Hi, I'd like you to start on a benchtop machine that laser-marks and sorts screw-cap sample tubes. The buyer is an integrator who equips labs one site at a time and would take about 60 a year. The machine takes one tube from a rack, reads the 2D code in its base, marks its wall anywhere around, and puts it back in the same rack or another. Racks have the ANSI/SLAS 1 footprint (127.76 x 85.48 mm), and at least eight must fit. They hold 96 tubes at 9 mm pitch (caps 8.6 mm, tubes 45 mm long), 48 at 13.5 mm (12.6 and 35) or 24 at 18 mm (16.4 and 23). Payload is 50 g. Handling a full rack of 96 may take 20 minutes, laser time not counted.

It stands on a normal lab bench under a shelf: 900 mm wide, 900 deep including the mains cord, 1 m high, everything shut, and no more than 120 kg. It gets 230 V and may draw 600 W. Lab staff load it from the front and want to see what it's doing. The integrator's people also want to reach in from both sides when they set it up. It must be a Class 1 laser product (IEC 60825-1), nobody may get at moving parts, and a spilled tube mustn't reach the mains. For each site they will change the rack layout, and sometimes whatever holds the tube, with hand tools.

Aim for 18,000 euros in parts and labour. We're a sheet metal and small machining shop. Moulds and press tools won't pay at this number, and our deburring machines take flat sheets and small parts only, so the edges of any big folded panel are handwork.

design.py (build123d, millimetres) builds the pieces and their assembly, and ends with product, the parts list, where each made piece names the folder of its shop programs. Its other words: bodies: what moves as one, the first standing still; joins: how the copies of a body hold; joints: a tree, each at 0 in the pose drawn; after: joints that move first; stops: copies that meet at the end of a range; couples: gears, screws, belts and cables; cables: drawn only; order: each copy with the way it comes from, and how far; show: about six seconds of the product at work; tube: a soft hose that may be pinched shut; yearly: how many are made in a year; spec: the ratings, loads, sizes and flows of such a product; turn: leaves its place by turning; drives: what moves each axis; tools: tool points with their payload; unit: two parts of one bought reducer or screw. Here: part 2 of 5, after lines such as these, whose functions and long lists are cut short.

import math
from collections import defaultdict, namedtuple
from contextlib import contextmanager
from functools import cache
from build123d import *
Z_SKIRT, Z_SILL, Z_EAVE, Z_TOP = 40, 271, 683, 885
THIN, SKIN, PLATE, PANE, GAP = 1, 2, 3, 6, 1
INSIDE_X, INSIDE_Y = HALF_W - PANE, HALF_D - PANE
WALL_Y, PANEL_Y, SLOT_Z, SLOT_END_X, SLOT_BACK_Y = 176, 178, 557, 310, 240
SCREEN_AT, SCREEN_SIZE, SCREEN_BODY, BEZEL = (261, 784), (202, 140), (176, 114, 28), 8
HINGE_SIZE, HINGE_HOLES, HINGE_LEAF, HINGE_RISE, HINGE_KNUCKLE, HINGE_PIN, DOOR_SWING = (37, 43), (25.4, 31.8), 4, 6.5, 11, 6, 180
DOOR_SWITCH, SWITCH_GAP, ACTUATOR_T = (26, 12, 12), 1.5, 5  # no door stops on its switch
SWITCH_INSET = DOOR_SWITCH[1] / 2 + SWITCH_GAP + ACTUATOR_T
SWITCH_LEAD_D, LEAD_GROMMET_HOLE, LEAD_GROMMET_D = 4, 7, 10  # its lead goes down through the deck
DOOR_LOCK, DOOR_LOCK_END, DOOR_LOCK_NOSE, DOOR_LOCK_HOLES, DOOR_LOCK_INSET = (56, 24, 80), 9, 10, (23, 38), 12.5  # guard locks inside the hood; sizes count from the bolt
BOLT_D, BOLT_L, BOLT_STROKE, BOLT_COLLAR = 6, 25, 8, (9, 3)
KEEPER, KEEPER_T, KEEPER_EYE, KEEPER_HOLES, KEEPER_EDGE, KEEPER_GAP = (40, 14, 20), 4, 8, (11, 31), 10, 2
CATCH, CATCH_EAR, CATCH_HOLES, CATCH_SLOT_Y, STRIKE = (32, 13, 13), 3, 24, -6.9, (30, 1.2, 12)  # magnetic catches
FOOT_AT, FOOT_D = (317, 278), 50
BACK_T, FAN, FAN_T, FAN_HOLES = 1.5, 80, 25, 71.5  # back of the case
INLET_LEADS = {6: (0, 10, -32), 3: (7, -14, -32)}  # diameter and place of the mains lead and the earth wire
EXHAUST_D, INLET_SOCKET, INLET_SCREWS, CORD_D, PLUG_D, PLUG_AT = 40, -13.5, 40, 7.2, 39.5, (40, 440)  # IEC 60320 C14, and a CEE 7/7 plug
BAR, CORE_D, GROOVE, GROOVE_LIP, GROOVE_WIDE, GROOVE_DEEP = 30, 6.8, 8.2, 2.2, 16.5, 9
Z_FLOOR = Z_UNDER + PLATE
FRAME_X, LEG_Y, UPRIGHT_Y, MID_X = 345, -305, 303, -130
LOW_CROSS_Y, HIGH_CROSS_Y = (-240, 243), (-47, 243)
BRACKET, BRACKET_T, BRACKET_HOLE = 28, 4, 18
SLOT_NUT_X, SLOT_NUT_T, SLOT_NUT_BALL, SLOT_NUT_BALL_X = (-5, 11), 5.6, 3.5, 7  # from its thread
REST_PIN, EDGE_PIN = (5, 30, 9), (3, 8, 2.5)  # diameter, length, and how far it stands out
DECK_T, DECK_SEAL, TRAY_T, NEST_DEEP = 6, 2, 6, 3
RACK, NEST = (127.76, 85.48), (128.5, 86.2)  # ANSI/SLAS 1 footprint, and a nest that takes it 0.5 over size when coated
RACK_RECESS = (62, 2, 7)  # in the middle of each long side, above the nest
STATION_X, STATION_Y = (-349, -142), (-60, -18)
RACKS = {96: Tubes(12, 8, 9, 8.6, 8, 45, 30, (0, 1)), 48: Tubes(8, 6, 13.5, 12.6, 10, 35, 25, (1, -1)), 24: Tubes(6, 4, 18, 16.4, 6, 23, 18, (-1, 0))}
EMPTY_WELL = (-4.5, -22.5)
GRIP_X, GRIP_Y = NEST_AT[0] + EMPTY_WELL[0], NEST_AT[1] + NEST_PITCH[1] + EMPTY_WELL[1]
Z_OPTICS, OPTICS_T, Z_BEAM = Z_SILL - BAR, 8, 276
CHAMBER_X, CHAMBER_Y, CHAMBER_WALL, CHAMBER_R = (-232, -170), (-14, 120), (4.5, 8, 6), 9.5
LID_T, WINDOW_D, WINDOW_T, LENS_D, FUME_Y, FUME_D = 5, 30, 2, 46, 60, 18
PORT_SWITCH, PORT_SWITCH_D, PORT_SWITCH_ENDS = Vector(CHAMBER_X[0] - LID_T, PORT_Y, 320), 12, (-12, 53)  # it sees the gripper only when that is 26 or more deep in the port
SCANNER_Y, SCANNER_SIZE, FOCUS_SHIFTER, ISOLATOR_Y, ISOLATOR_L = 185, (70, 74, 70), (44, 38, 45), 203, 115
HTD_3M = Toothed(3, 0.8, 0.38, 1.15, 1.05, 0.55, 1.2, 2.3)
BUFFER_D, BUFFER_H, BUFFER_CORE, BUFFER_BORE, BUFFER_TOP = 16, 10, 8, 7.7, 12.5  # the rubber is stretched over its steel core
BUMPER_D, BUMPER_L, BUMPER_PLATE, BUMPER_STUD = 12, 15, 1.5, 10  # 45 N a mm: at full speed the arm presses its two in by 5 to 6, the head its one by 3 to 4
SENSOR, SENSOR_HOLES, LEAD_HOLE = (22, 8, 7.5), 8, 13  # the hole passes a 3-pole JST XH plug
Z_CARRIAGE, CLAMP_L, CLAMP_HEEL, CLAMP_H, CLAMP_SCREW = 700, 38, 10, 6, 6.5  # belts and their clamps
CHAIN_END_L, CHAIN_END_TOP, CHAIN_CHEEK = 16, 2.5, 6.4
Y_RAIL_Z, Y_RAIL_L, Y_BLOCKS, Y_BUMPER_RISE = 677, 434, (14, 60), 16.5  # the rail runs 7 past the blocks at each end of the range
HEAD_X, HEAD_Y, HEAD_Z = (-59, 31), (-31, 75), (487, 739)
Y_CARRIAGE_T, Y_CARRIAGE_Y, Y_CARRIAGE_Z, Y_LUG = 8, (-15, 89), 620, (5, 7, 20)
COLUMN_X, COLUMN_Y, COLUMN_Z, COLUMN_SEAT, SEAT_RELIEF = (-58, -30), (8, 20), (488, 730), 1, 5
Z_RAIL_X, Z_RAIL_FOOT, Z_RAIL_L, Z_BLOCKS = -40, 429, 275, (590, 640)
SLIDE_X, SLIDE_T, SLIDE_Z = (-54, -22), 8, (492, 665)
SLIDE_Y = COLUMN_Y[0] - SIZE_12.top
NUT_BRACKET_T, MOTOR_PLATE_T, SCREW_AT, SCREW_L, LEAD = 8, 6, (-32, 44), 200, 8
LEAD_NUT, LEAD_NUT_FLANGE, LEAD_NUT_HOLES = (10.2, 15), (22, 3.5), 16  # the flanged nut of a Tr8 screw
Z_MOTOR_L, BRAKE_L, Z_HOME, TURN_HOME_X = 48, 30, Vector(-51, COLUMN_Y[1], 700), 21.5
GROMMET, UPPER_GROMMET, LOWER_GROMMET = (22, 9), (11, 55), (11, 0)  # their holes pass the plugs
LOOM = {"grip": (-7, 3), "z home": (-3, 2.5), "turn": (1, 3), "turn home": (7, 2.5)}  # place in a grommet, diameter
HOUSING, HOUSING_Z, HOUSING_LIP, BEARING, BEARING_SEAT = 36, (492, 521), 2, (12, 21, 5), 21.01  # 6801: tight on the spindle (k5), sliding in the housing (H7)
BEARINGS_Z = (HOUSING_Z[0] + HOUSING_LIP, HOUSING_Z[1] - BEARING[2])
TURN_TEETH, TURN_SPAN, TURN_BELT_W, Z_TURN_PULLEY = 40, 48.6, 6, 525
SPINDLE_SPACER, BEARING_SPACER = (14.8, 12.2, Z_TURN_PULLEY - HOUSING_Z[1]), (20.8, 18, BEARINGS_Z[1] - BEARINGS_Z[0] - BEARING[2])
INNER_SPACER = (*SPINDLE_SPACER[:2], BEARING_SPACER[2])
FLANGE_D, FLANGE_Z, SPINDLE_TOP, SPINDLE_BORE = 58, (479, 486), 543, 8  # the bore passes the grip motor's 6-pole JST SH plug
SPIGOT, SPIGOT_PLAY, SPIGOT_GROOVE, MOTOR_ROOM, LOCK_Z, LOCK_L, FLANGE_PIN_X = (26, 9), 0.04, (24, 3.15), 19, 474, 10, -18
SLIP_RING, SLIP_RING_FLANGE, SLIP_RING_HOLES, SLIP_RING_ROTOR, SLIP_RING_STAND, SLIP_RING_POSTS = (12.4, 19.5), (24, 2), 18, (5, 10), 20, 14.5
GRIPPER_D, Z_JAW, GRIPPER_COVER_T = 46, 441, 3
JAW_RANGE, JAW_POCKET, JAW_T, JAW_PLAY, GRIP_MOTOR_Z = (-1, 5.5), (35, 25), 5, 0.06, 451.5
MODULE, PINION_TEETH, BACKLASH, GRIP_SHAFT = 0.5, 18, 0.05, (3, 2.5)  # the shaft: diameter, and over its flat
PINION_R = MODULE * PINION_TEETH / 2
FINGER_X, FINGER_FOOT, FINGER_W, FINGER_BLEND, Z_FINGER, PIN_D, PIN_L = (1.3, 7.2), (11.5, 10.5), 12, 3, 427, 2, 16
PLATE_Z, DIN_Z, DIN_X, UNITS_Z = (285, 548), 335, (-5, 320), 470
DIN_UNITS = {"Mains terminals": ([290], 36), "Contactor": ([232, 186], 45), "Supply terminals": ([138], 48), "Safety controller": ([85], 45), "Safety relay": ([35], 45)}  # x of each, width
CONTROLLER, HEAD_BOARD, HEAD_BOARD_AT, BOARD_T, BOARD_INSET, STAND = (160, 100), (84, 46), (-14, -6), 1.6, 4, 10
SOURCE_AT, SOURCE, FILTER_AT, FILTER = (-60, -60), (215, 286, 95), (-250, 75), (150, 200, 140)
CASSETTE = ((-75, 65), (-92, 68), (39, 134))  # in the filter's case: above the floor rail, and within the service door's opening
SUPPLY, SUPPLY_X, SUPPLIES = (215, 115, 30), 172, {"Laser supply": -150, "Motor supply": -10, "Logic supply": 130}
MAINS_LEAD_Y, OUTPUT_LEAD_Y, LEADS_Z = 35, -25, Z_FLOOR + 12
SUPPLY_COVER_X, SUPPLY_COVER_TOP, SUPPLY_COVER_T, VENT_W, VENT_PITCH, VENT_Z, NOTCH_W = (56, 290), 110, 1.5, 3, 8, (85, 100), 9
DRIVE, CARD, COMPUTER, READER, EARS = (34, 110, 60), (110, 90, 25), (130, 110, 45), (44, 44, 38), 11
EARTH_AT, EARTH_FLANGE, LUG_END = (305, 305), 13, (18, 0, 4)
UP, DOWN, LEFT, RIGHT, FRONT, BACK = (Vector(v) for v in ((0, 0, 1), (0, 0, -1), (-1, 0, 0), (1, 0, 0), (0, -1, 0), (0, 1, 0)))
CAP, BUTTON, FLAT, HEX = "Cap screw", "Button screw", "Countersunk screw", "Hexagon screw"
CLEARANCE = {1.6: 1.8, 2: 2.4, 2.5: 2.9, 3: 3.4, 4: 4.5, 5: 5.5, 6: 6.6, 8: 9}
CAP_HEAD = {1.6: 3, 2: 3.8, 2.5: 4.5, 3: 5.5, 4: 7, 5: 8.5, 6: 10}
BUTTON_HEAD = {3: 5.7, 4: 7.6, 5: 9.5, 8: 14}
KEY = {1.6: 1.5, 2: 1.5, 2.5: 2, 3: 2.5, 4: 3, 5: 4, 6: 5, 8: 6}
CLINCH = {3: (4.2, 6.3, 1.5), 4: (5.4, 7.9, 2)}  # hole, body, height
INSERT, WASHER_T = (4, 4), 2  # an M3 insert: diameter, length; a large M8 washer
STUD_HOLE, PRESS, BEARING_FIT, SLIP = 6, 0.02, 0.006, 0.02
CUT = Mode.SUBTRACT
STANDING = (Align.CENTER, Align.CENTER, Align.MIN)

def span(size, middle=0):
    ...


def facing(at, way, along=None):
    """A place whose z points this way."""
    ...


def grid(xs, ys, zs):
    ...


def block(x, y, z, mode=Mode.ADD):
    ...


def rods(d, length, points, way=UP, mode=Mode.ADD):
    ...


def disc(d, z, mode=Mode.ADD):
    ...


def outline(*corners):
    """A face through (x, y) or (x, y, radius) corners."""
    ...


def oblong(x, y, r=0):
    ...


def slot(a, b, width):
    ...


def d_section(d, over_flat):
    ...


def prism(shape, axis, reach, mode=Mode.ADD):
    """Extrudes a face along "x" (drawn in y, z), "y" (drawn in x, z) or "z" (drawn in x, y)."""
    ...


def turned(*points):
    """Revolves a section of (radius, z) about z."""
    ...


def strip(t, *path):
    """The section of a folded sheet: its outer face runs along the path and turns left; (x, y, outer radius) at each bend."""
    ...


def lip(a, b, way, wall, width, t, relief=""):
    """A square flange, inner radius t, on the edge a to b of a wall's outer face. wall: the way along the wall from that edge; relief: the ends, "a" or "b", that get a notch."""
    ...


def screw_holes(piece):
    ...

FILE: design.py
# ================================================================ Head
def make_y_carriage():  # a lug at each end meets the bumper, and reaches past the block's end cap
    (front, rear), (rise, thick, high) = Y_CARRIAGE_Y, Y_LUG
    with BuildPart() as carriage:
        prism(oblong(Y_CARRIAGE_Y, (Y_CARRIAGE_Z, Z_CARRIAGE), 2), "x", (-Y_CARRIAGE_T, 0))
        for y in ((front, front + thick), (rear - thick, rear)):
            block((-Y_CARRIAGE_T - rise, -Y_CARRIAGE_T), y, span(high, Y_RAIL_Z))
        screw_holes("Y carriage")
    return carriage.part


def make_z_column():
    with BuildPart() as column:
        block(COLUMN_X, COLUMN_Y, (COLUMN_Z[0], COLUMN_Z[1] + COLUMN_SEAT))
        screw_holes("Z column")
    return column.part


def grommet_outline(grown=0):
    return oblong(span(GROMMET[0] + 2 * grown), span(GROMMET[1] + 2 * grown), 3.5 + grown)


def make_z_motor_plate():
    z = (-MOTOR_PLATE_T, 0)
    with BuildPart() as plate:
        prism(oblong((HEAD_X[0] + THIN, HEAD_X[1] - THIN), (HEAD_Y[0] + THIN, HEAD_Y[1] - THIN), 2), "z", z)
        rods(NEMA_17.pilot + 0.1, MOTOR_PLATE_T, [(*SCREW_AT, 0)], DOWN, CUT)
        prism(Pos(UPPER_GROMMET) * grommet_outline(), "z", z, CUT)
        block(COLUMN_X, (COLUMN_Y[0] - SLIP, COLUMN_Y[1] + SLIP), (z[0], z[0] + COLUMN_SEAT), CUT)  # the column's top locates the plate, and so the lead screw
        rods(SEAT_RELIEF, COLUMN_SEAT, grid([COLUMN_X[1] - 1.5], (COLUMN_Y[0] + 1.5, COLUMN_Y[1] - 1.5), z[:1]), UP, CUT)
        screw_holes("Z motor plate")
    return plate.part


def make_z_slide():
    with BuildPart() as slide:
        block(SLIDE_X, (-SLIDE_T, 0), SLIDE_Z)
        screw_holes("Z slide")
    return slide.part


def make_nut_bracket():  # it reaches round the column, and its notch passes the Z home switch at 1 mm
    left, inner, front, rear = SLIDE_X[0], COLUMN_X[1] + 2, SLIDE_Y - SLIDE_T, SCREW_AT[1] + 14
    behind, notch = COLUMN_Y[1] + 2, (Z_HOME.X + SENSOR[1] / 2 + 1, Z_HOME.Y + SENSOR[2] + 3.5)
    with BuildPart() as bracket:
        prism(outline((left, front, 2), (26, front, 4), (26, 10, 4), (-10, 10, 4), (-10, rear, 4), (left, rear, 4), (left, notch[1], 2), (*notch, 3.1),
                      (notch[0], behind, 1), (inner, behind, 3.1), (inner, -2, 3.1), (left, -2, 2)), "z", (0, NUT_BRACKET_T))
        rods(9, NUT_BRACKET_T, [(*SCREW_AT, 0)], UP, CUT)
        prism(Pos(LOWER_GROMMET) * grommet_outline(), "z", (0, NUT_BRACKET_T), CUT)
        screw_holes("Nut bracket")
    return bracket.part


def make_spindle_housing():
    half, height, ear, outer = HOUSING / 2, HOUSING_Z[1] - HOUSING_Z[0], SLIDE_Y - SLIDE_T, BEARING[1]
    with BuildPart() as housing:
        prism(outline((SLIDE_X[0], ear - 10, 1), (half, ear - 10, 2), (half, half, 2), (-half, half, 2), (-half, ear, 4), (SLIDE_X[0], ear, 1)), "z", (0, height))
        disc(outer - 3, (0, height), CUT)
        disc(BEARING_SEAT, (HOUSING_LIP, height), CUT)  # seat for two 6801 bearings
        with Locations(facing((0, 0, height), DOWN)):
            Cone(outer / 2 + 0.5, outer / 2 - 0.5, 1, align=STANDING, mode=CUT)
        screw_holes("Spindle housing")
    return housing.part


def make_turn_plate():  # carries the turn motor and keeps the upper bearing in its seat
    half, wide, rear = HOUSING / 2 + 1, TURN_HOME_X + 5, TURN_SPAN + 17
    with BuildPart() as plate:
        prism(outline((-half, -half, 2), (wide, -half, 2), (wide, half, 2), (half, half, 2), (half, rear, 2), (-half, rear, 2)), "z", (0, PLATE))
        disc(BEARING[1] - 3, (0, PLATE), CUT)
        prism(slot((0, TURN_SPAN - 1), (0, TURN_SPAN + 1), NEMA_11.pilot + 0.3), "z", (0, PLATE), CUT)
        for p in grid(span(NEMA_11.holes), span(NEMA_11.holes, TURN_SPAN), [0]):
            prism(slot(p + FRONT, p + BACK, CLEARANCE[2.5]), "z", (0, PLATE), CUT)
        screw_holes("Turn plate")
    return plate.part


def make_slip_ring_plate():
    half, rear = HOUSING / 2 + 1, SLIP_RING_FLANGE[0] / 2
    side = [(half, -half, 3), (half, half - 2 * SLIP_RING_POSTS, 3), (rear, rear, 6)]
    with BuildPart() as plate:
        prism(outline(*side, *((-x, y, r) for x, y, r in side[::-1])), "z", (-PLATE, 0))
        disc(SPINDLE_BORE + 2, (-PLATE, 0), CUT)
        screw_holes("Slip ring plate")
    return plate.part


def make_spindle():
    r, shaft, neck, bore, thick = FLANGE_D / 2, (BEARING[0] + BEARING_FIT) / 2, (BEARING[0] - SLIP) / 2, SPINDLE_BORE / 2, FLANGE_Z[1] - FLANGE_Z[0]
    seat, top = BEARINGS_Z[0] - FLANGE_Z[0], SPINDLE_TOP - FLANGE_Z[0]
    slip, room, spigot, end = HOUSING_Z[1] - FLANGE_Z[0] + 1, MOTOR_ROOM / 2, (SPIGOT[0] - SPIGOT_PLAY) / 2, -SPIGOT[1]
    floor, (low, high) = SPIGOT_GROOVE[0] / 2, span(SPIGOT_GROOVE[1], LOCK_Z - FLANGE_Z[0])
    with BuildPart() as spindle:  # the spigot centres the gripper, whose set screws reach into its groove
        turned((room, end), (spigot - 0.5, end), (spigot, end + 0.5), (spigot, low), (floor, low), (floor, high), (spigot, high), (spigot, 0, 0.4),
               (r - 0.5, 0), (r, 0.5), (r, thick - 0.5), (r - 0.5, thick), (12, thick, 0.4), (12, seat - 4), (7.4, seat - 4, 0.4), (7.4, seat), (shaft, seat), (shaft, slip), (neck, slip + 1),
               (neck, top - 0.5), (neck - 0.5, top), (bore, top), (bore, 8), (room, 8))
        block((BEARING[0] / 2 - 0.5, r), span(12), (Z_TURN_PULLEY - FLANGE_Z[0], top), CUT)
        screw_holes("Spindle")
    return spindle.part


def make_sleeve(d, bore, height):
    with BuildPart() as sleeve:
        turned((bore / 2, 0), (d / 2, 0), (d / 2, height), (bore / 2, height))
    return sleeve.part


def make_spindle_spacer():
    return make_sleeve(*SPINDLE_SPACER)


def make_bearing_spacer():
    return make_sleeve(*BEARING_SPACER)


def make_inner_spacer():  # as long as the outer one, so that neither bearing is preloaded through its balls
    return make_sleeve(*INNER_SPACER)


def make_head_cover():
    (left, right), (front, rear), (bottom, top) = HEAD_X, HEAD_Y, HEAD_Z
    with BuildPart() as cover:
        prism(strip(THIN, (left, rear - 2), (left, front, 2 * THIN), (right - THIN, front, 2 * THIN), (right - THIN, front + 18)), "z", HEAD_Z)
        block((right - 5, right), (front, front + 18), (COLUMN_Z[1] - 2, top), CUT)
        block((left, left + THIN), (Y_CARRIAGE_Y[0] - 2, rear), (Y_CARRIAGE_Z - 2, top), CUT)
        prism(slot((0, bottom + 16), (0, bottom + 26), 6), "y", (front, front + THIN), CUT)
        rods(3.2, THIN, [(Z_RAIL_X - 2, front, bottom + 6)], BACK, CUT)
        screw_holes("Head cover")
    return cover.part


def make_head_back():
    (left, right), (front, rear) = HEAD_X, HEAD_Y
    with BuildPart() as back:
        prism(strip(THIN, (right, front + THIN), (right, rear, 2 * THIN), (left + THIN, rear)), "z", HEAD_Z)
        screw_holes("Head back")
    return back.part


# ================================================================ Gripper
def make_gripper_body():
    height = FLANGE_Z[0] - Z_JAW
    with BuildPart() as body:
        disc(GRIPPER_D, (0, height))
        disc(MOTOR_ROOM, (GRIP_MOTOR_Z - Z_JAW, height), CUT)
        disc(SPIGOT[0], (height - SPIGOT[1] - 0.5, height), CUT)
        with Locations(facing((0, 0, height), DOWN)):
            Cone(SPIGOT[0] / 2 + 0.5, SPIGOT[0] / 2 - 0.5, 1, align=STANDING, mode=CUT)
        disc(4.1, (0, height), CUT)
        prism(oblong(span(JAW_POCKET[0]), span(JAW_POCKET[1] + 2 * JAW_PLAY), 2), "z", (0, JAW_T + JAW_PLAY), CUT)
        screw_holes("Gripper body")
    return body.part


def make_gripper_cover():  # its stepped slot leaves a wide ledge under the tail of each rack, so that the jaws can't tilt
    end, wide, narrow = FINGER_FOOT[0] + JAW_RANGE[1] + 0.3, FINGER_FOOT[1] + 0.3, FINGER_W / 2 + 0.3
    half = [(0, narrow, 0), (0, wide, 1), (end, wide, 1), (end, -narrow, 1)]
    with BuildPart() as cover:
        disc(GRIPPER_D, (-GRIPPER_COVER_T, 0))
        prism(outline(*half, *((-x, -y, r) for x, y, r in half)), "z", (-GRIPPER_COVER_T, 0), CUT)
        screw_holes("Gripper cover")
    return cover.part


def make_pinion():
    base, root, tip = PINION_R * math.cos(math.radians(20)), PINION_R - 1.25 * MODULE, PINION_R + MODULE

    def involute(r):
        roll = math.acos(min(base / r, 1))
        return math.tan(roll) - roll

    flank = [(r, math.degrees((math.pi * MODULE / 2 - BACKLASH) / (2 * PINION_R) + involute(PINION_R) - involute(r))) for r in (root, base, PINION_R, (PINION_R + tip) / 2, tip)]
    tooth = [(r, -a) for r, a in flank] + flank[::-1]
    with BuildPart() as pinion:
        prism(outline(*(tuple(Vector(r, 0).rotate(Axis.Z, 90 + k * 360 / PINION_TEETH + a))[:2] for k in range(PINION_TEETH) for r, a in tooth)), "z", (0, JAW_T - 1))
        prism(d_section(*(size + SLIP for size in GRIP_SHAFT)), "z", (0, JAW_T), CUT)
    return pinion.part


JAW_RACK_X = (-JAW_POCKET[0] / 2 - JAW_RANGE[0], JAW_POCKET[0] / 2 - JAW_RANGE[1])
JAW_RACK_GAPS = range(-6, 4)


def make_jaw_rack():
    (left, right), tip, back = JAW_RACK_X, PINION_R - MODULE, JAW_POCKET[1] / 2
    half, slope = math.pi * MODULE / 4, math.tan(math.radians(20))
    gap = [(side * (half - rise * slope), PINION_R + rise) for side, rise in ((-1, -2 * MODULE), (1, -2 * MODULE), (1, 1.25 * MODULE), (-1, 1.25 * MODULE))]
    with BuildPart() as rack:
        prism(outline((left, tip), (right, tip), (right, back, 2.5), (left, back, 2.5)), "z", (0, JAW_T))
        for k in JAW_RACK_GAPS:
            prism(Pos(k * math.pi * MODULE, 0) * outline(*gap), "z", (0, JAW_T), CUT)
        screw_holes("Jaw rack")
    return rack.part


def make_finger():
    (inner, outer), (front, rear), tip, toe = FINGER_X, span(FINGER_W), Z_FINGER - Z_JAW, FINGER_X[1] + FINGER_BLEND + 0.2
    with BuildPart() as finger:
        prism(oblong((inner, FINGER_FOOT[0]), (front, FINGER_FOOT[1]), 1), "z", (-JAW_T, 0))
        prism(outline((inner, front, 1), (outer, front), (outer, rear), (inner, rear, 1)), "z", (tip, -JAW_T))
        prism(outline((outer - 1, tip), (outer, tip), (outer, -JAW_T, FINGER_BLEND), (toe, -JAW_T), (toe, -1), (outer - 1, -1)), "y", (front, rear))
        screw_holes("Finger")
    return finger.part


# ================================================================ Electrics
def make_electrical_plate():
    with BuildPart() as plate:
        prism(oblong(span(2 * FRAME_X + BAR), PLATE_Z, 3), "y", (-SKIN, 0))
        screw_holes("Electrical plate")
    return plate.part


def vent_row(ends):
    count, middle = int((ends[1] - ends[0]) / VENT_PITCH) - 2, sum(ends) / 2
    with BuildSketch() as sketch:
        with Locations((middle, sum(VENT_Z) / 2)), GridLocations(VENT_PITCH, 1, count, 1):
            SlotCenterToCenter(VENT_Z[1] - VENT_Z[0], VENT_W, 90)
    return sketch.sketch


def make_supply_cover():  # its closed roof sheds spills, and its slots keep a hand at the service door off the mains terminals
    (left, right), top, foot, t = SUPPLY_COVER_X, SUPPLY_COVER_TOP, Z_FLOOR + BAR, SUPPLY_COVER_T
    front, rear = LOW_CROSS_Y[0] + BAR / 2 - t, LOW_CROSS_Y[1] - BAR / 2 + t
    xs, ys = (left + 3 * t, right - 3 * t), (front + 3 * t, rear - 3 * t)
    with BuildPart() as cover:
        block((left + 2 * t, right - 2 * t), (front + 2 * t, rear - 2 * t), (top - t, top))
        for y, inward in ((front, BACK), (rear, FRONT)):
            lip(*grid(xs, [y], [top]), DOWN, inward, top - foot, t)
            lip(*(p + inward * t for p in grid(xs, [y], [foot])), -inward, UP, BAR - 4, t)
            prism(vent_row(xs), "y", span(2 * t, y), CUT)
        for x, inward in ((left, RIGHT), (right, LEFT)):
            lip(*grid([x], ys, [top]), DOWN, inward, top - Z_FLOOR - GAP, t)
            prism(vent_row(ys), "x", span(2 * t, x), CUT)
        for y in (y + lead for y in SUPPLIES.values() for lead in (MAINS_LEAD_Y, OUTPUT_LEAD_Y)):
            prism(slot((y, Z_FLOOR), (y, LEADS_Z + 2), NOTCH_W), "x", span(2 * t, right), CUT)
        screw_holes("Supply cover")
    return cover.part


def board_holes(size):
    return grid(span(size[0] - 2 * BOARD_INSET), span(size[1] - 2 * BOARD_INSET), [0])


def bare_board(size):
    with BuildPart() as board:
        block(span(size[0]), span(size[1]), (0, BOARD_T))
        rods(3.2, BOARD_T, board_holes(size), UP, CUT)
    return board.part


def make_controller_board():
    return bare_board(CONTROLLER)


def make_head_board():
    return bare_board(HEAD_BOARD)


# ================================================================ Bought parts
def make_screw(kind, d, length):
    r, tip = d / 2, [(0, -length), (0.39 * d, -length), (d / 2, 0.11 * d - length)]
    if kind == CAP:
        top, head = d, [(r, 0), (CAP_HEAD[d] / 2, 0), (CAP_HEAD[d] / 2, 0.9 * d), (CAP_HEAD[d] / 2 - 0.1 * d, d)]
    elif kind == BUTTON:
        top, head = 0.55 * d, [(r, 0), (BUTTON_HEAD[d] / 2, 0), (BUTTON_HEAD[d] / 2, 0.08 * d), (0.45 * BUTTON_HEAD[d], 0.22 * d), (0.21 * BUTTON_HEAD[d], 0.55 * d)]
    else:
        top, head = 0, [(r, -0.62 * d), (1.12 * d, 0)]
    with BuildPart() as screw:
        turned(*tip, *head, (0, top))
        with BuildSketch(Plane.XY.offset(top)):
            RegularPolygon((KEY[d] if kind == CAP else 0.64 * d) / 2, 6, major_radius=False)
        extrude(amount=-(0.55 if kind == CAP else 0.36) * d, mode=CUT)
    return screw.part


def make_hexagon_screw(length):  # M4
    with BuildPart() as screw:
        turned((0, -length), (1.56, -length), (2, 0.44 - length), (2, 0), (0, 0))
        prism(hexagon(7), "z", (0, 2.8))
    return screw.part


def make_set_screw(length):
    with BuildPart() as screw:
        turned((0, -length), (1.15, -length), (1.5, 0.36 - length), (1.5, 0), (0, 0))
        prism(hexagon(1.5), "z", (-0.39 * length, 0), CUT)
    return screw.part


def hexagon(flats):
    with BuildSketch() as sketch:
        RegularPolygon(flats / 2, 6, major_radius=False)
    return sketch.sketch


def make_nut(d, flats, height):
    with BuildPart() as nut:
        prism(hexagon(flats), "z", (0, height))
        disc(d, (0, height), CUT)
    return nut.part


def make_pin(d, length, lead):
    with BuildPart() as pin:
        turned((0, 0), (d / 2 - lead, 0), (d / 2, lead), (d / 2, length - lead), (d / 2 - lead, length), (0, length))
    return pin.part


def make_stud(length, flange=5.5):
    with BuildPart() as stud:
        turned((0, 0), (flange / 2, 0), (flange / 2, 1), (2, 1), (2, length - 0.4), (1.6, length), (0, length))
    return stud.part


def make_flange_nut():
    with BuildPart() as nut:
        turned((0, 0), (5, 0), (5, 0.8), (3.5, 1.5), (0, 1.5))
        prism(hexagon(7), "z", (0, 4.6))
        disc(4, (0, 4.6), CUT)
    return nut.part


def make_clinch_nut(d):
    hole, body, height = CLINCH[d]
    with BuildPart() as nut:
        turned((d / 2, -0.9), (hole / 2, -0.9), (hole / 2, 0), (body / 2, 0), (body / 2, height), (d / 2, height))
    return nut.part


def make_o_ring(bore, cord):
    with BuildPart() as ring:
        Torus((bore + cord) / 2, cord / 2)
    return ring.part


def make_insert():
    with BuildPart() as insert:
        disc(INSERT[0], (-INSERT[1], 0))
        disc(3, (-INSERT[1], 0), CUT)
    return insert.part


def make_slot_nut():  # its sprung ball presses on the floor of the slot, and keeps it where it is set; nut and ball are drawn as one
    side = [(3.9, 1.6), (3.9, 0), (8, 0), (8, -2.4), (10.4 - SLOT_NUT_T, -SLOT_NUT_T)]
    with BuildPart() as nut:
        prism(outline(*side, *((-y, z) for y, z in side[::-1])), "x", SLOT_NUT_X)
        with Locations((SLOT_NUT_BALL_X, 0, GROOVE_LIP - GROOVE_DEEP + SLOT_NUT_BALL / 2 - SLIP)):
            Sphere(SLOT_NUT_BALL / 2)
        disc(5, (-SLOT_NUT_T, 2), CUT)
    return nut.part

def make_corner_bracket():
    with BuildPart() as bracket:
        prism(outline((0, 0), (BRACKET, 0), (BRACKET, BRACKET_T), (BRACKET_T, BRACKET), (0, BRACKET)), "x", span(BRACKET))
        block(span(BRACKET - 6), (BRACKET_T, BRACKET), (BRACKET_T, BRACKET), CUT)
        rods(5.5, BRACKET_T, [(0, BRACKET_HOLE, 0)], UP, CUT)
        rods(5.5, BRACKET_T, [(0, 0, BRACKET_HOLE)], BACK, CUT)
    return bracket.part


def make_foot():
    with BuildPart() as foot:
        turned((0, 0), (FOOT_D / 2, 0, 2), (FOOT_D / 2, 9, 3), (16, 14, 8), (11, 21, 1), (0, 21))
    return foot.part


def make_foot_stud():
    with BuildPart() as stud:
        prism(hexagon(13), "z", (21, 27))
        disc(10, (27, 77))
    return stud.part


def hinge_leaf(side):
    """side 1: the leaf with the middle knuckle and the friction screw; side -1: the leaf with the outer knuckles."""
    (width, height), third, boss = HINGE_SIZE, HINGE_SIZE[1] / 6, 2 * HINGE_RISE - HINGE_LEAF  # wide open, the boss lies on the other leaf
    middle, outer = [(-third, third)], [(-height / 2, -third), (third, height / 2)]
    with BuildPart() as leaf:
        prism(oblong(sorted((side, side * width / 2)), span(height), 2), "z", (0, HINGE_LEAF))
        for a, b in outer if side > 0 else middle:
            rods(HINGE_KNUCKLE + 0.6, b - a, [(0, a, HINGE_RISE)], BACK, CUT)
        for a, b in middle if side > 0 else outer:
            rods(HINGE_KNUCKLE, b - a, [(0, a, HINGE_RISE)], BACK)
        if side > 0:
            prism(slot((5, 0), (width / 2 - third + 0.1, 0), 2 * third - 0.4), "z", (HINGE_LEAF - 1, boss))
            block((-width, 0), span(height), (0, 2 * HINGE_KNUCKLE), CUT)
            rods(HINGE_KNUCKLE, 2 * third, [(0, -third, HINGE_RISE)], BACK)
            rods(4, 2, [(HINGE_HOLES[0] / 2 - 1, 0, boss)], DOWN, CUT)
        rods(HINGE_PIN + 0.06 * (side > 0), height, [(0, -height / 2, HINGE_RISE)], BACK, CUT if side > 0 else Mode.ADD)
        with Locations(*grid([side * HINGE_HOLES[0] / 2], span(HINGE_HOLES[1]), [HINGE_LEAF])):
            CounterSinkHole(2.25, 4.48, counter_sink_angle=90)
    return leaf.part


def make_door_switch():
    with BuildPart() as switch:
        block(span(DOOR_SWITCH[0]), span(DOOR_SWITCH[1]), (0, DOOR_SWITCH[2]))
        screw_holes("Door switch")
    return switch.part


def make_door_magnet():
    with BuildPart() as magnet:
        block(span(DOOR_SWITCH[0]), (SWITCH_INSET - ACTUATOR_T, SWITCH_INSET), (2, DOOR_SWITCH[2]))
    return magnet.part


def make_door_lock():  # its nose reads the keeper's code through a hole in the hood's lip
    (length, width, height), (collar, thick) = DOOR_LOCK, BOLT_COLLAR
    seat = BOLT_L - BOLT_STROKE - SKIN - thick
    with BuildPart() as lock:
        prism(oblong((-DOOR_LOCK_END, length - DOOR_LOCK_END), span(width), 3), "z", (0, height))
        disc(DOOR_LOCK_NOSE, (-SKIN, 0))
        disc(BOLT_D + 0.1, (-SKIN, seat), CUT)
        disc(collar + 0.2, (seat, seat + thick + BOLT_STROKE), CUT)
        screw_holes("Door lock")
    return lock.part


def make_lock_bolt():
    r, (collar, thick) = BOLT_D / 2, BOLT_COLLAR
    with BuildPart() as bolt:
        turned((0, 0), (r - 1, 0), (r, 1), (r, BOLT_L - thick), (collar / 2, BOLT_L - thick), (collar / 2, BOLT_L), (0, BOLT_L))
    return bolt.part


def make_keeper():
    length, width, reach = KEEPER
    with BuildPart() as keeper:
        prism(outline((0, 0), (length, 0), (length, KEEPER_T), (KEEPER_T, KEEPER_T, 1), (KEEPER_T, reach), (0, reach)), "y", span(width))
        rods(KEEPER_EYE, KEEPER_T, [(0, 0, DOOR_LOCK_INSET)], RIGHT, CUT)
        rods(CLEARANCE[4], KEEPER_T, grid(KEEPER_HOLES, [0], [0]), UP, CUT)
    return keeper.part


def make_catch():  # its poles meet the strike plate at y = 0; they are drawn as one with the housing
    length, depth, height = CATCH
    with BuildPart() as catch:
        prism(oblong(span(length), (-depth, -0.8), 3), "z", (0, CATCH_EAR))
        prism(outline((-7.5, 0), (7.5, 0), (7.5, height, 1), (-7.5, height, 1)), "y", (-depth, -0.8))
        for z in span(7.5, height / 2):
            block(span(11), (-0.8, 0), span(1.5, z))
        for x in span(CATCH_HOLES):
            prism(slot(*((x, y) for y in span(2.5, CATCH_SLOT_Y)), 3.5), "z", (0, CATCH_EAR), CUT)
    return catch.part


def make_strike_plate():
    with BuildPart() as strike:
        prism(oblong(span(STRIKE[0]), (CATCH[2] - STRIKE[2], CATCH[2]), 2), "y", (0, STRIKE[1]))
    return strike.part


def make_deck_seal():
    with BuildPart() as seal:
        block((STATION_X[1] + 1, INSIDE_X - 1), (WALL_Y - DECK_SEAL, WALL_Y), (0, DECK_T))
    return seal.part


def make_screen():
    with BuildPart() as screen:
        prism(oblong(span(SCREEN_SIZE[0]), span(SCREEN_SIZE[1]), 10), "z", (0, BEZEL))
        chamfer(screen.edges().group_by(Axis.Z)[-1], 1.5)
        prism(oblong(span(SCREEN_SIZE[0] - 16), span(SCREEN_SIZE[1] - 16), 2), "z", (BEZEL - 0.5, BEZEL), CUT)
        prism(oblong(span(SCREEN_BODY[0]), span(SCREEN_BODY[1]), 2), "z", (-SCREEN_BODY[2], 0))
        screw_holes("Screen")
    return screen.part


def panel_switch(*front):
    """A 22 mm barrel behind the panel, and this section in front of it."""
    with BuildPart() as switch:
        turned((0, -14), (11, -14), (11, 0), *front)
    return switch.part


def make_stop_button():
    return panel_switch((11, 2), (14, 2), (14, 10), (9, 10), (9, 14), (14.5, 14, 1), (14.5, 22, 2), (12, 28, 4), (0, 29))


def make_stop_guard():
    with BuildPart() as guard:
        turned((11.15, 0), (28, 0), (28, 24, 1), (24, 24, 1), (21, 2), (11.15, 2))
        for side in (-1, 1):
            block((22 * side, 30 * side), span(60), (0, 30), CUT)
        prism(outline((-10, 2), (10, 2), (18, 25), (-18, 25)), "x", span(60), CUT)
    return guard.part


def make_key_switch():
    with BuildPart() as switch:
        add(panel_switch((13.5, 0), (13.5, 7, 2), (9, 7), (9, 11, 1), (0, 11)))
        prism(outline((-4, 10), (4, 10), (4, 16), (11, 20, 4), (11, 36, 8), (-11, 36, 8), (-11, 20, 4), (-4, 16)), "x", span(2.4))
        rods(5, 4, [(-2, 0, 30)], RIGHT, CUT)
    return switch.part


def make_push_button():
    return panel_switch((14.5, 0), (14.5, 7, 1), (12, 7), (12, 8, 0.5), (0, 8))


def make_contact_block():
    with BuildPart() as contacts:
        disc(29, (0, 13))
        block(span(30), span(38), (13, 42))
        disc(22, (0, 13), CUT)
    return contacts.part


def rail_section(guide, play=0):
    w, waist, h = guide.width / 2 + play, 0.42 * guide.width + play, guide.height
    side = [(w, -play), (w, 0.45 * h), (waist, 0.58 * h), (waist, 0.68 * h), (w, 0.8 * h), (w, h + play)]
    return outline(*side, *[(-x, y) for x, y in side[::-1]])


def rail_holes(guide, length):
    count = int((length - 24) // guide.pitch) + 1
    return [guide.pitch * (k - (count - 1) / 2) for k in range(count)]


def make_rail(guide, length):
    with BuildPart() as rail:
        prism(rail_section(guide), "x", span(length))
        with Locations(*grid(rail_holes(guide, length), [0], [guide.height])):
            CounterBoreHole(1.75, 3, 4.5)
    return rail.part


def block_holes(guide):
    return grid(span(guide.holes[0]), span(guide.holes[1]), [guide.top])


def make_guide_block(guide):
    with BuildPart() as carriage:
        block(span(0.7 * guide.block_l), span(guide.block_w), (guide.top / 4, guide.top))
        block(span(guide.block_l), span(guide.block_w - 1), (guide.top / 4, guide.top - 0.5))
        prism(rail_section(guide, 0.15), "x", span(guide.block_l), CUT)
        rods(3, guide.deep, block_holes(guide), DOWN, CUT)
    return carriage.part


def make_buffer():
    with BuildPart() as buffer:
        turned((BUFFER_BORE / 2, 0), (BUFFER_D / 2, 0), (BUFFER_D / 2, BUFFER_TOP, 0.5), (5, BUFFER_TOP), (5, BUFFER_H), (BUFFER_BORE / 2, BUFFER_H))
    return buffer.part


def make_bumper():
    with BuildPart() as rubber:
        turned((0, BUMPER_PLATE), (BUMPER_D / 2, BUMPER_PLATE), (BUMPER_D / 2, BUMPER_L, 1), (0, BUMPER_L))
    return rubber.part


def make_bumper_stud():
    with BuildPart() as stud:
        turned((0, -BUMPER_STUD), (1.6, -BUMPER_STUD), (2, 0.4 - BUMPER_STUD), (2, 0), (BUMPER_D / 2, 0), (BUMPER_D / 2, BUMPER_PLATE), (0, BUMPER_PLATE))
    return stud.part


def make_grommet(thickness):
    with BuildPart() as grommet:
        prism(grommet_outline(), "z", (-thickness, 0))
        prism(grommet_outline(1.5), "z", (0, 1.5))
        prism(grommet_outline(0.7), "z", (-thickness - 1.5, -thickness))
        for x, d in LOOM.values():
            rods(d, thickness + 3, [(x, 0, 1.5)], DOWN, CUT)
    return grommet.part


def make_lead_grommet():
    inner, waist, collar = SWITCH_LEAD_D / 2, LEAD_GROMMET_HOLE / 2, LEAD_GROMMET_D / 2
    with BuildPart() as grommet:
        turned((inner, 1.5), (collar, 1.5), (collar, 0), (waist, 0), (waist, -DECK_T), (waist + 0.7, -DECK_T), (waist + 0.7, -DECK_T - 0.5), (waist - 0.5, -DECK_T - SKIN), (inner, -DECK_T - SKIN))
    return grommet.part


def make_cable_clip():
    with BuildPart() as clip:
        prism(outline((-13, 0), (13, 0), (13, 10.5, 2), (-13, 10.5), (-13, 9), (11, 9), (11, 3), (-13, 3)), "y", span(15))
    return clip.part


def make_home_switch():
    with BuildPart() as switch:
        block(span(SENSOR[0]), span(SENSOR[1]), (0, SENSOR[2]))
        rods(2.9, SENSOR[2], grid(span(SENSOR_HOLES), [0], [0]), UP, CUT)
    return switch.part


Frame = namedtuple("Frame", "side holes pilot boss")
NEMA_23, NEMA_17, NEMA_11 = Frame(56.4, 47.14, 38.1, 1.6), Frame(42.3, 31, 22, 2), Frame(28, 23, 22, 2)


def motor_holes(frame):
    return grid(span(frame.holes), span(frame.holes), [0])


def make_stepper(piece, frame, length, shaft_d):
    with BuildPart() as motor:
        block(span(frame.side), span(frame.side), (-length, 0))
        chamfer(motor.edges().filter_by(Axis.Z), frame.side / 12)
        disc(frame.pilot, (0, frame.boss))
        disc(shaft_d + 0.2, (-8, frame.boss), CUT)
        block(span(14), (frame.side / 2, frame.side / 2 + 5), (2 - length, 10 - length))  # socket
        if frame is NEMA_23:
            with Locations(*(p * 1.2 + DOWN * (length + 5) for p in motor_holes(frame))):
                Box(19, 19, length, align=STANDING, mode=CUT)
            rods(5.1, 5, motor_holes(frame), DOWN, CUT)
        screw_holes(piece)
    return motor.part


def make_motor_shaft(d, length, flat=True):
    with BuildPart() as shaft:
        disc(d, (-7.8, length))
        chamfer(shaft.edges().group_by(Axis.Z)[-1], 0.4)
        if flat:
            block((d / 2 - 0.5, d), span(d), (length - 15, length), CUT)
    return shaft.part


def make_encoder(d):
    with BuildPart() as encoder:
        turned((0, 0), (d / 2, 0), (d / 2, -18, 3), (0, -18))
    return encoder.part


def make_brake():
    with BuildPart() as brake:
        turned((0, 0), (20, 0), (20, -6), (18, -6), (18, -10), (20, -10), (20, -BRAKE_L), (0, -BRAKE_L))
    return brake.part


def make_lead_nut():
    with BuildPart() as nut:
        disc(LEAD_NUT[0], (0, LEAD_NUT[1]))
        disc(LEAD_NUT_FLANGE[0], (0, LEAD_NUT_FLANGE[1]))
        disc(8.1, (0, LEAD_NUT[1]), CUT)
        screw_holes("Lead nut")
    return nut.part


def make_grip_motor():
    with BuildPart() as motor:
        block(span(12), span(10), (-9, 0))
        disc(12, (-24, -9))
        for side in (-1, 1):
            block(span(12), (5 * side, 7 * side), (-24, -9), CUT)
        block(span(12), span(12), (-26, -24))
        block(span(8), (4.6, 7.5), (-30.3, -24))  # socket
        disc(9, (-32, -26))
        disc(4, (0, 0.8))
        disc(3.1, (-3, 0.8), CUT)
        screw_holes("Grip motor")
    return motor.part


def make_slip_ring():
    with BuildPart() as stator:
        disc(SLIP_RING_FLANGE[0], (0, SLIP_RING_FLANGE[1]))
        disc(SLIP_RING[0], (0, SLIP_RING[1]))
        disc(SLIP_RING_ROTOR[0] + 0.1, (0, 8), CUT)
        screw_holes("Slip ring")
    return stator.part


def make_slip_ring_rotor():
    with BuildPart() as stub:
        disc(SLIP_RING_ROTOR[0], (-SLIP_RING_ROTOR[1], 7.8))
    return stub.part


def make_grip_shaft():
    with BuildPart() as shaft:
        disc(GRIP_SHAFT[0], (-2.8, 2))
        prism(d_section(*GRIP_SHAFT), "z", (2, 10))
    return shaft.part


def pulley_face(form, width):
    return width + 1.3 if form is HTD_3M else width + 1


def make_pulley(form, teeth, width, bore, hub_d, phase, hub_first=False):
    """Flange, teeth, flange and hub along z, or the hub first; a groove lies at the angle phase. hub_d 0: an idler."""
    r, face = teeth * form.pitch / (2 * math.pi), pulley_face(form, width)
    land, start, wide = r - form.land, 7 * hub_first, face + 2 * form.flange
    groove = [(land, -form.root - 0.1), (land - form.depth - 0.1, -form.tip - 0.1), (land - form.depth - 0.1, form.tip + 0.1), (land, form.root + 0.1)]
    with BuildPart() as pulley:
        prism(outline(*(tuple(Vector(x, 0).rotate(Axis.Z, phase + k * 360 / teeth + math.degrees(y / r)))[:2] for k in range(teeth) for x, y in groove)), "z", (start, start + wide))
        for z in (start, start + wide - form.flange):
            disc(2 * (land + form.rim), (z, z + form.flange))
        if hub_d:
            hub = 0 if hub_first else wide
            disc(hub_d, (hub, hub + 7))
            for way in (RIGHT, BACK):
                rods(3, hub_d / 2, [(0, 0, hub + 3.5)], way, CUT)
        disc(bore, (0, wide + 7), CUT)
    return pulley.part


def make_idler_core(width):
    return make_sleeve(10, 5.1, pulley_face(HTD_3M, width) + 2 * HTD_3M.flange + 1)


def belt_point(form, teeth, centres, s, h):
    """The point s along the belt from the top of the first pulley, and h outside its pitch line."""
    r1, r2 = (n * form.pitch / (2 * math.pi) for n in teeth)
    a = math.asin((r1 - r2) / centres)
    run, wrap = centres * math.cos(a), r2 * (math.pi - 2 * a)
    if s < run:
        return (r1 + h) * math.sin(a) + s * math.cos(a), (r1 + h) * math.cos(a) - s * math.sin(a)
    if s < run + wrap:
        t = math.pi / 2 - a - (s - run) / r2
        return centres + (r2 + h) * math.cos(t), (r2 + h) * math.sin(t)
    s -= run + wrap
    if s < run:
        return centres + (r2 + h) * math.sin(a) - s * math.cos(a), -(r2 + h) * math.cos(a) - s * math.sin(a)
    t = a - math.pi / 2 - (s - run) / r1
    return (r1 + h) * math.cos(t), (r1 + h) * math.sin(t)


def belt_length(form, teeth, centres):
    r1, r2 = (n * form.pitch / (2 * math.pi) for n in teeth)
    a = math.asin((r1 - r2) / centres)
    return 2 * centres * math.cos(a) + r1 * (math.pi + 2 * a) + r2 * (math.pi - 2 * a)


def groove_phase(form, teeth, centres, second):
    """The angle at which a tooth of the belt lies on its first or second pulley."""
    count = round(belt_length(form, teeth, centres) / form.pitch)
    k = round(centres / form.pitch) + 2 if second else count - 3
    x, y = belt_point(form, teeth, centres, (k + 0.5) * form.pitch, 0)
    return math.degrees(math.atan2(y, x - centres * second))


def make_belt(form, teeth, centres, width):
    count, deep = round(belt_length(form, teeth, centres) / form.pitch), -form.land - form.depth
    tooth = ((-form.root, -form.land), (-form.tip, deep), (form.tip, deep), (form.root, -form.land))
    inside = [belt_point(form, teeth, centres, (k + 0.5) * form.pitch + u, h) for k in range(count) for u, h in tooth]
    r1, r2 = (n * form.pitch / (2 * math.pi) + form.back for n in teeth)
    a = math.asin((r1 - r2) / centres)
    one, two = (r1 * math.sin(a), r1 * math.cos(a)), (centres + r2 * math.sin(a), r2 * math.cos(a))
    with BuildPart() as belt:
        with BuildLine() as back:
            Line(one, two)
            ThreePointArc(two, (centres + r2, 0), (two[0], -two[1]))
            Line((two[0], -two[1]), (one[0], -one[1]))
            ThreePointArc((one[0], -one[1]), (-r1, 0), one)
        prism(Face(back.wire(), [Wire.make_polygon(inside)]), "z", span(width))
    return belt.part


def make_chain(chain, offset):
    """The fixed end lies at the origin and the lower run goes toward +x; the moving end lies above x = offset."""
    bend, mid, wall = (chain.length + offset) / 2, chain.radius + chain.height / 2, 2.5

    def loop(inset):
        near, far = chain.radius - chain.height / 2 + inset, mid - inset
        return outline((0, mid - far), (bend + far, mid - far, far - 0.5), (bend + far, mid + far, far - 0.5), (offset, mid + far),
                       (offset, mid + near), (bend + near, mid + near, near - 0.5), (bend + near, mid - near, near - 0.5), (0, mid - near))

    links = [Pos(x, 0, chain.height / 2) for x in range(chain.pitch, int(bend), chain.pitch)]
    links += [Pos(x, 0, mid + chain.radius) for x in range(int(offset) + 2 * chain.pitch, int(bend), chain.pitch)]
    links += [Location((bend, 0, mid), (0, a, 0)) * Pos(0, 0, chain.radius) for a in range(30, 180, 30)]
    with BuildPart() as body:
        prism(loop(0), "y", span(chain.width))
        prism(loop(2), "y", span(chain.width - 2 * wall), CUT)
        with Locations(*links):
            Box(chain.pitch / 2, chain.width - 2 * wall, chain.height + 2, mode=CUT)
            with Locations((0, chain.width / 2), (0, -chain.width / 2)):
                Box(1, 1.6, chain.height + 2, mode=CUT)
        block((-16, 0), span(chain.width), (0, 2))
        rods(3.4, 2, grid([-8], span(chain.width - 10), [0]), UP, CUT)
    return body.part


def make_chain_end(piece, chain):
    with BuildPart() as end:
        block(span(CHAIN_END_L), span(chain.width + 2 * CHAIN_CHEEK), (-12, 0))
        block(span(CHAIN_END_L), span(chain.width + 0.6), (-12, 0.3 - CHAIN_END_TOP), CUT)
        screw_holes(piece)
    return end.part


def wells(count):
    t = RACKS[count]
    return grid([t.pitch * (k - (t.columns - 1) / 2) for k in range(t.columns)], [t.pitch * (k - (t.rows - 1) / 2) for k in range(t.rows)], [0])


def filled_wells(count):
    return [p for p in wells(count) if count != 96 or (p - Vector(EMPTY_WELL)).length > 1]


def make_rack(count):
    t = RACKS[count]
    with BuildPart() as rack:
        prism(oblong(span(RACK[0]), span(RACK[1]), 3.2), "z", (0, t.rack_h - 10))
        prism(oblong(span(RACK[0] - 6), span(RACK[1] - 2), 3), "z", (t.rack_h - 10, t.rack_h))
        for y in span(RACK[1]):
            block(span(RACK_RECESS[0]), span(2 * RACK_RECESS[1], y), (NEST_DEEP, NEST_DEEP + RACK_RECESS[2]), CUT)
        rods(t.cap_d - 0.6, t.rack_h, [p + UP for p in wells(count)], UP, CUT)
    return rack.part


def make_tube(count):
    t = RACKS[count]
    r, top = t.cap_d / 2 - 0.4, t.length - t.cap_h
    with BuildPart() as tube:
        turned((0, 0), (r - 1, 0), (r, 4), (r, top), (r - 0.8, top), (r - 0.8, 4), (0, 2))
    return tube.part


def make_cap(count):
    t = RACKS[count]
    r, low = t.cap_d / 2, t.length - t.cap_h
    with BuildPart() as cap:
        turned((0, low), (r, low), (r, t.length - 0.5), (r - 0.5, t.length), (0.6 * r, t.length), (0.6 * r, t.length - 4), (0, t.length - 4))
    return cap.part


def rack_full(part, count):
    return Compound([part.moved(Pos(p + UP)).solid() for p in filled_wells(count)])


def cased(piece, size, fins=0, feet=0):
    """A unit in a plain case that stands on z = 0, with cooling slots on top and a mounting flange at two ends."""
    x, y, z = size
    with BuildPart() as unit:
        prism(oblong(span(x), span(y), 2), "z", (0, z))
        if feet:
            block(span(x - 4), span(y + 2 * feet), (0, 3))
        if fins:
            with Locations((0, 0, z)), GridLocations(x / (fins + 3), 1, fins, 1):
                Box(x / (fins + 3) / 2, 0.6 * y, 6, mode=CUT)
        screw_holes(piece)
    return unit.part


def make_fume_filter():
    (x, y, (low, high)), play = CASSETTE, 0.3
    with BuildPart() as housing:
        add(cased("Fume filter", FILTER, feet=EARS))
        block(x, (y[0] - play, y[1] + play), (low, high + play), CUT)
    return housing.part


def make_filter_cassette():
    x, y, z = CASSETTE
    with BuildPart() as cassette:
        block(x, y, z)
        prism(oblong(span(70, sum(y) / 2), span(24, sum(z) / 2), 8), "x", (x[0], x[0] + 15), CUT)  # recessed grip
        block((x[0] + 3, x[0] + 15), span(50, sum(y) / 2), (sum(z) / 2, sum(z) / 2 + 24), CUT)
    return cassette.part


def make_scanner():
    x, y, z = SCANNER_SIZE
    with BuildPart() as scanner:
        prism(oblong(span(x), span(y), 4), "z", (0, z))
        rods(LENS_D, SCANNER_Y - y / 2 - CHAMBER_Y[1] + 6, [(0, -y / 2, Z_BEAM - Z_OPTICS)], FRONT)
        prism(oblong(span(FOCUS_SHIFTER[0]), span(FOCUS_SHIFTER[1], ISOLATOR_Y - SCANNER_Y), 4), "z", (z, z + FOCUS_SHIFTER[2]))  # the tubes' walls lie 86.2 to 90.1 from the lens
        for d, length in ((32, ISOLATOR_L - 20), (12, ISOLATOR_L)):
            rods(d, length, [(0, ISOLATOR_Y - SCANNER_Y, z + FOCUS_SHIFTER[2])])
        screw_holes("Scanner")
    return scanner.part


def make_spigot(piece, d):
    with BuildPart() as spigot:
        prism(slot((-20, 0), (20, 0), d + 4), "z", (0, 3))
        disc(d, (3, 25))
        disc(d - 4, (0, 25), CUT)
        screw_holes(piece)
    return spigot.part


def make_port_switch():
    with BuildPart() as switch:
        disc(PORT_SWITCH_D, PORT_SWITCH_ENDS)
        prism(hexagon(17), "z", (0, 4))
    return switch.part


def make_fan():
    with BuildPart() as fan:
        prism(oblong(span(FAN), span(FAN), 4), "z", (0, FAN_T))
        disc(FAN - 4, (0, FAN_T), CUT)
        disc(30, (0, 23))
        with PolarLocations(0, 2, 45, 180):
            Box(FAN, 4, 3, align=STANDING)
        with Locations((0, 0, 14)), PolarLocations(25, 7):
            Box(23, 16, 1.2, rotation=(40, 0, 0))
        screw_holes("Fan")
    return fan.part


def c14_outline():
    return Pos(0, INLET_SOCKET) * outline((-12.3, -8.3), (12.3, -8.3), (12.3, 3.3), (7.3, 8.3), (-7.3, 8.3), (-12.3, 3.3))


def make_inlet():
    with BuildPart() as inlet:
        prism(oblong(span(31), span(51.5), 2), "z", (0, 3))
        prism(slot((-INLET_SCREWS / 2, 0), (INLET_SCREWS / 2, 0), 10), "z", (0, 3))
        prism(oblong(span(27.1), span(47.1), 2.3), "z", (-24, 0))
        block(span(20), span(36), (-32, -24))  # tabs
        prism(c14_outline(), "z", (-13.5, 3), CUT)
        block(span(23), (-3.2, 3.8), (3, 3.5))  # fuse drawer
        block(span(17.6), span(12.6, 14), (3, 5.5))  # rocker
        screw_holes("Mains inlet")
    return inlet.part


def make_inlet_boot():
    with BuildPart() as boot:
        prism(oblong(span(30), span(50), 3.5), "z", (-33.5, -8))
        prism(oblong(span(25.5), span(44.7), 1.6), "z", (-32, -8), CUT)  # stretched over the inlet's case by more than a twentieth
        for d, at in INLET_LEADS.items():
            rods(d, 2, [at], DOWN, CUT)
    return boot.part


def make_cord_connector():
    with BuildPart() as connector:
        prism(c14_outline(), "z", (-13.5, 3))
        prism(oblong(span(28), span(19, INLET_SOCKET), 3), "z", (3, 38))
        rods(CORD_D + 4, 17, [(0, INLET_SOCKET, 38)])
    return connector.part


def make_mains_plug():
    with BuildPart() as plug:
        turned((0, 0), (18.4, 0), (18.4, 17.5), (PLUG_D / 2, 17.5), (PLUG_D / 2, 21.5), (9, 38), (6.5, 38), (CORD_D / 2 + 1, 62), (0, 62))
        rods(4.8, 19, grid(span(19), [0], [0]), DOWN)
    return plug.part


def make_network_socket():
    with BuildPart() as socket:
        prism(oblong(span(26), span(41), 3), "z", (0, 3))
        disc(23.6, (-24, 0))
        block(span(12), span(10), (-11, 3), CUT)
        screw_holes("Network socket")
    return socket.part


def make_earth_lug():
    with BuildPart() as lug:
        prism(slot((0, 0), (8, 0), 8.5), "z", (0, 0.8))
        rods(5, 10, [(LUG_END[0], 0, 2.5)], LEFT)
        disc(4.3, (0, 1), CUT)
    return lug.part


def make_din_rail():  # EN 60715, 35 x 7.5
    with BuildPart() as rail:
        prism(outline((-13.5, 0), (13.5, 0), (13.5, 6.5), (17.5, 6.5), (17.5, 7.5), (12.5, 7.5), (12.5, 1), (-12.5, 1), (-12.5, 7.5), (-17.5, 7.5), (-17.5, 6.5), (-13.5, 6.5)), "x", span(DIN_X[1] - DIN_X[0]))
        screw_holes("DIN rail")
    return rail.part


def make_din_unit(piece):
    side = [(0, 7.5), (17.5, 7.5), (17.5, 6.5), (16.9, 6.5), (18.4, 4), (35, 4), (35, 45), (22, 45), (22, 66), (0, 66)]
    with BuildPart() as unit:
        prism(outline(*side[1:-1], *[(-y, z) for y, z in side[-2:0:-1]]), "x", span(DIN_UNITS[piece][1]))
        rods(4, 3, grid([8 * k for k in (-1.5, -0.5, 0.5, 1.5)], span(57), [45]), DOWN, CUT)
    return unit.part


# ================================================================ Build sheet: where each copy lies, what fixes it, and in which order it goes in
Fixing = namedtuple("Fixing", "kind d length points way grip through into how sink")
PLACES, BODY_OF, RIDERS = defaultdict(list), {}, defaultdict(dict)
FIXINGS, PINHOLES, JOINS = [], [], []
BENCHES = [([], "frame")]  # the steps and the body of each assembly that is being built
HEAD = Vector(GRIP_X, GRIP_Y, 0)


def where(copy):
    piece, number = copy.rsplit("-", 1)
    return PLACES[piece][int(number) - 1]


def on(at, points):
    return [(at * Pos(p)).position for p in points]


def in_head(xs, ys, zs):
    return [HEAD + p for p in grid(xs, ys, zs)]


def place(piece, at, body=None):
    PLACES[piece].append(at if isinstance(at, Location) else Pos(at))
    copy = f"{piece}-{len(PLACES[piece])}"
    BODY_OF[copy] = body or BENCHES[-1][1]
    return copy


def put(copies, way=None, travel=None, **more):
    BENCHES[-1][0].append({"put": copies, **({"from": tuple(way), "travel": travel} if travel else {}), **more})
    return copies


def fit(piece, at, way=None, travel=None, body=None, **more):
    return put([place(piece, at, body)], way, travel, **more)[0]


def fit_all(piece, places, way, travel):
    return put([place(piece, at) for at in places], way, travel)


@contextmanager
def group(name, way=None, travel=None, body=None, **more):
    """What is fitted inside is built on a bench first, and then goes in as one."""
    BENCHES.append(([], body or BENCHES[-1][1]))
    yield
    steps = BENCHES.pop()[0]
    BENCHES[-1][0].append({"group": name, "steps": steps})
    put([f"@{name}"], way, travel, **more)


def riders(host, piece, places, way, travel, join=None):
    """Nuts, studs, dowels and magnets that go into a piece before it is fitted."""
    copies = [place(piece, at, BODY_OF[host]) for at in places]
    RIDERS[host].setdefault((tuple(way), travel), []).extend(copies)
    JOINS.extend([copy, host, join] for copy in copies if join)


def screws(kind, d, length, points, way, grip, through, into=None, how="through", sink=0, sheet=SKIN, travel=None, **more):
    """points: under the heads; way: along the shanks; grip: from there to the thread. how: a "through" or "blind" tapped hole, one with room for a "jack" screw's travel,
    that of a bought "unit", the "core" of a profile, a nut in its "slot", an "insert", or a "clinch" nut behind a sheet. travel: the way out of a deep hole.
    Screws on the moving axes get medium thread locker; those that touch polycarbonate or acrylic go in dry."""
    put([place(f"{kind} M{d}x{length}", facing(p, -way), BODY_OF[through[0]]) for p in points], -way, None if "path" in more else travel or length + 3, **more)
    if how == "slot":
        along = where(into).z_axis.direction
        riders(into, "Slot nut", [facing(p + way * (grip + GROOVE_LIP), -way, along) for p in points], along, Z_TOP)
    if how == "clinch":
        riders(into, f"Clinch nut M{d}", [facing(p + way * (grip + sheet), way) for p in points], way, 5, "press")
    if how == "insert":
        riders(into, "Insert", [facing(p + way * grip, -way) for p in points], -way, 6, "press")
    FIXINGS.append(Fixing(kind, d, length, points, way, grip, through, None if how == "slot" else into, how, sink))


def bolts(kind, d, length, points, way, grip, through):
    screws(kind, d, length, points, way, grip, through)
    fit_all(f"Nut M{d}", [facing(p + way * grip, way) for p in points], way, 40)


def studs(piece, points, way, host, through, thickness, nut="Serrated nut", more=0):
    """Studs welded to the back of a sheet, which leave no mark on its face, and their nuts. more: the thickness of a bought part under the nuts."""
    riders(host, piece, [facing(p, way) for p in points], way, 10, "weld")
    PINHOLES.append(("plain", STUD_HOLE, thickness, points, way, through))
    put([place(nut, facing(p + way * (thickness + more), way), BODY_OF[host]) for p in points], way, 12)


def pins(d, length, proud, points, way, tight, deep):
    """Dowel pins that are pressed into a face until they stand so far out of it."""
    riders(tight, f"Dowel {d}x{length}", [facing(p - way * (length - proud), way) for p in points], way, length, "press")
    PINHOLES.append(("reamed", d - PRESS, deep, points, -way, tight))


def dowels(d, length, points, way, tight, sliding, deep):
    """points: in the joint face; way: into the piece that slides on. deep: the two holes."""
    pins(d, length, length / 2, points, way, tight, deep[0])
    PINHOLES.append(("reamed", d + SLIP, deep[1], points, way, sliding))


def rest_pin(under, out, member):
    """A pin through the core of a profile. It sets the height of what is screwed to the slot above it."""
    (d, length, proud), at = REST_PIN, under + DOWN * (REST_PIN[0] / 2)
    JOINS.append([fit(f"Dowel {d}x{length}", facing(at - out * (length - proud), out), out, length), member, "press"])
    PINHOLES.append(("reamed", d - PRESS, length - proud + 1, [at], -out, member))


def end_screws(rail, first, last):
    """An M8 screw through the next profile into each end of a rail; a large washer bridges the slot."""
    at, length = where(rail), (where(last).position - where(first).position).dot(where(rail).z_axis.direction)
    for z, sign, through in ((-BAR, 1, first), (length, -1, last)):
        face, way = on(at, [(0, 0, z)])[0], at.z_axis.direction * sign
        screws(BUTTON, 8, 45, [face - way * WASHER_T], way, BAR + WASHER_T, [fit("Large washer", facing(face, -way), -way, 5), through], rail, "core")


def on_spacers(piece, at, size, seat, how):
    way, holes = at.z_axis.direction, board_holes(size)
    spacers = fit_all(f"Spacer {STAND}", [at * Pos(p + DOWN * STAND) for p in holes], way, 15)
    board = fit(piece, at, way, 20)
    screws(BUTTON, 3, 16, on(at, [p + UP * BOARD_T for p in holes]), -way, BOARD_T + STAND, [board, *spacers], seat, how)


def ear_screws(unit, size, seat, length, how, xs=(0,)):
    at = where(unit)
    screws(BUTTON, 4, length, on(at, grid(xs, span(size[1] + EARS), [3])), -at.z_axis.direction, 3, [unit], seat, how)


def by_ears(piece, at, size, seat, length, how):
    ear_screws(fit(piece, at, at.z_axis.direction, 30), size, seat, length, how)


def guide(axis, size, at, length, blocks, seat, body, screw, first=0):
    """A rail with its blocks, at these distances from its middle. The blocks are pushed aside for the screws under them."""
    out, along = at.z_axis.direction, at.x_axis.direction
    rail, *carriages = put([place(f"{axis} rail", at), *(place(f"{axis} block", at * Pos(x, 0), body) for x in blocks)], out, 30)
    holes, low, high = rail_holes(size, length)[first:], min(blocks) - size.block_l / 2 - 4, max(blocks) + size.block_l / 2 + 4
    for hidden, more in ((False, {}), (True, {"aside": {c: tuple(along * (low - high)) for c in carriages}})):
        points = on(at, grid([x for x in holes if (low < x < high) == hidden], [0], [size.height - 4.5]))
        screws(CAP, 3, screw, points, -out, size.height - 4.5, [rail], seat, "blind", **more)
    return carriages


def onto_blocks(plate, thickness, size, blocks, length, sink):
    for carriage in blocks:
        at = where(carriage)
        screws(CAP, 3, length, on(at, [p + UP * (thickness - sink) for p in block_holes(size)]), -at.z_axis.direction, thickness - sink, [plate], carriage, "unit", sink)


def buffers(points, out, seat):
    """Rubber rings on steel sleeves, which the screws clamp."""
    sleeves, rubbers = (fit_all(piece, [facing(p, out) for p in points], out, 15) for piece in ("Buffer sleeve", "Buffer"))
    screws(BUTTON, 5, 16, [p + out * BUFFER_H for p in points], -out, BUFFER_H, sleeves, seat, "blind")
    return rubbers
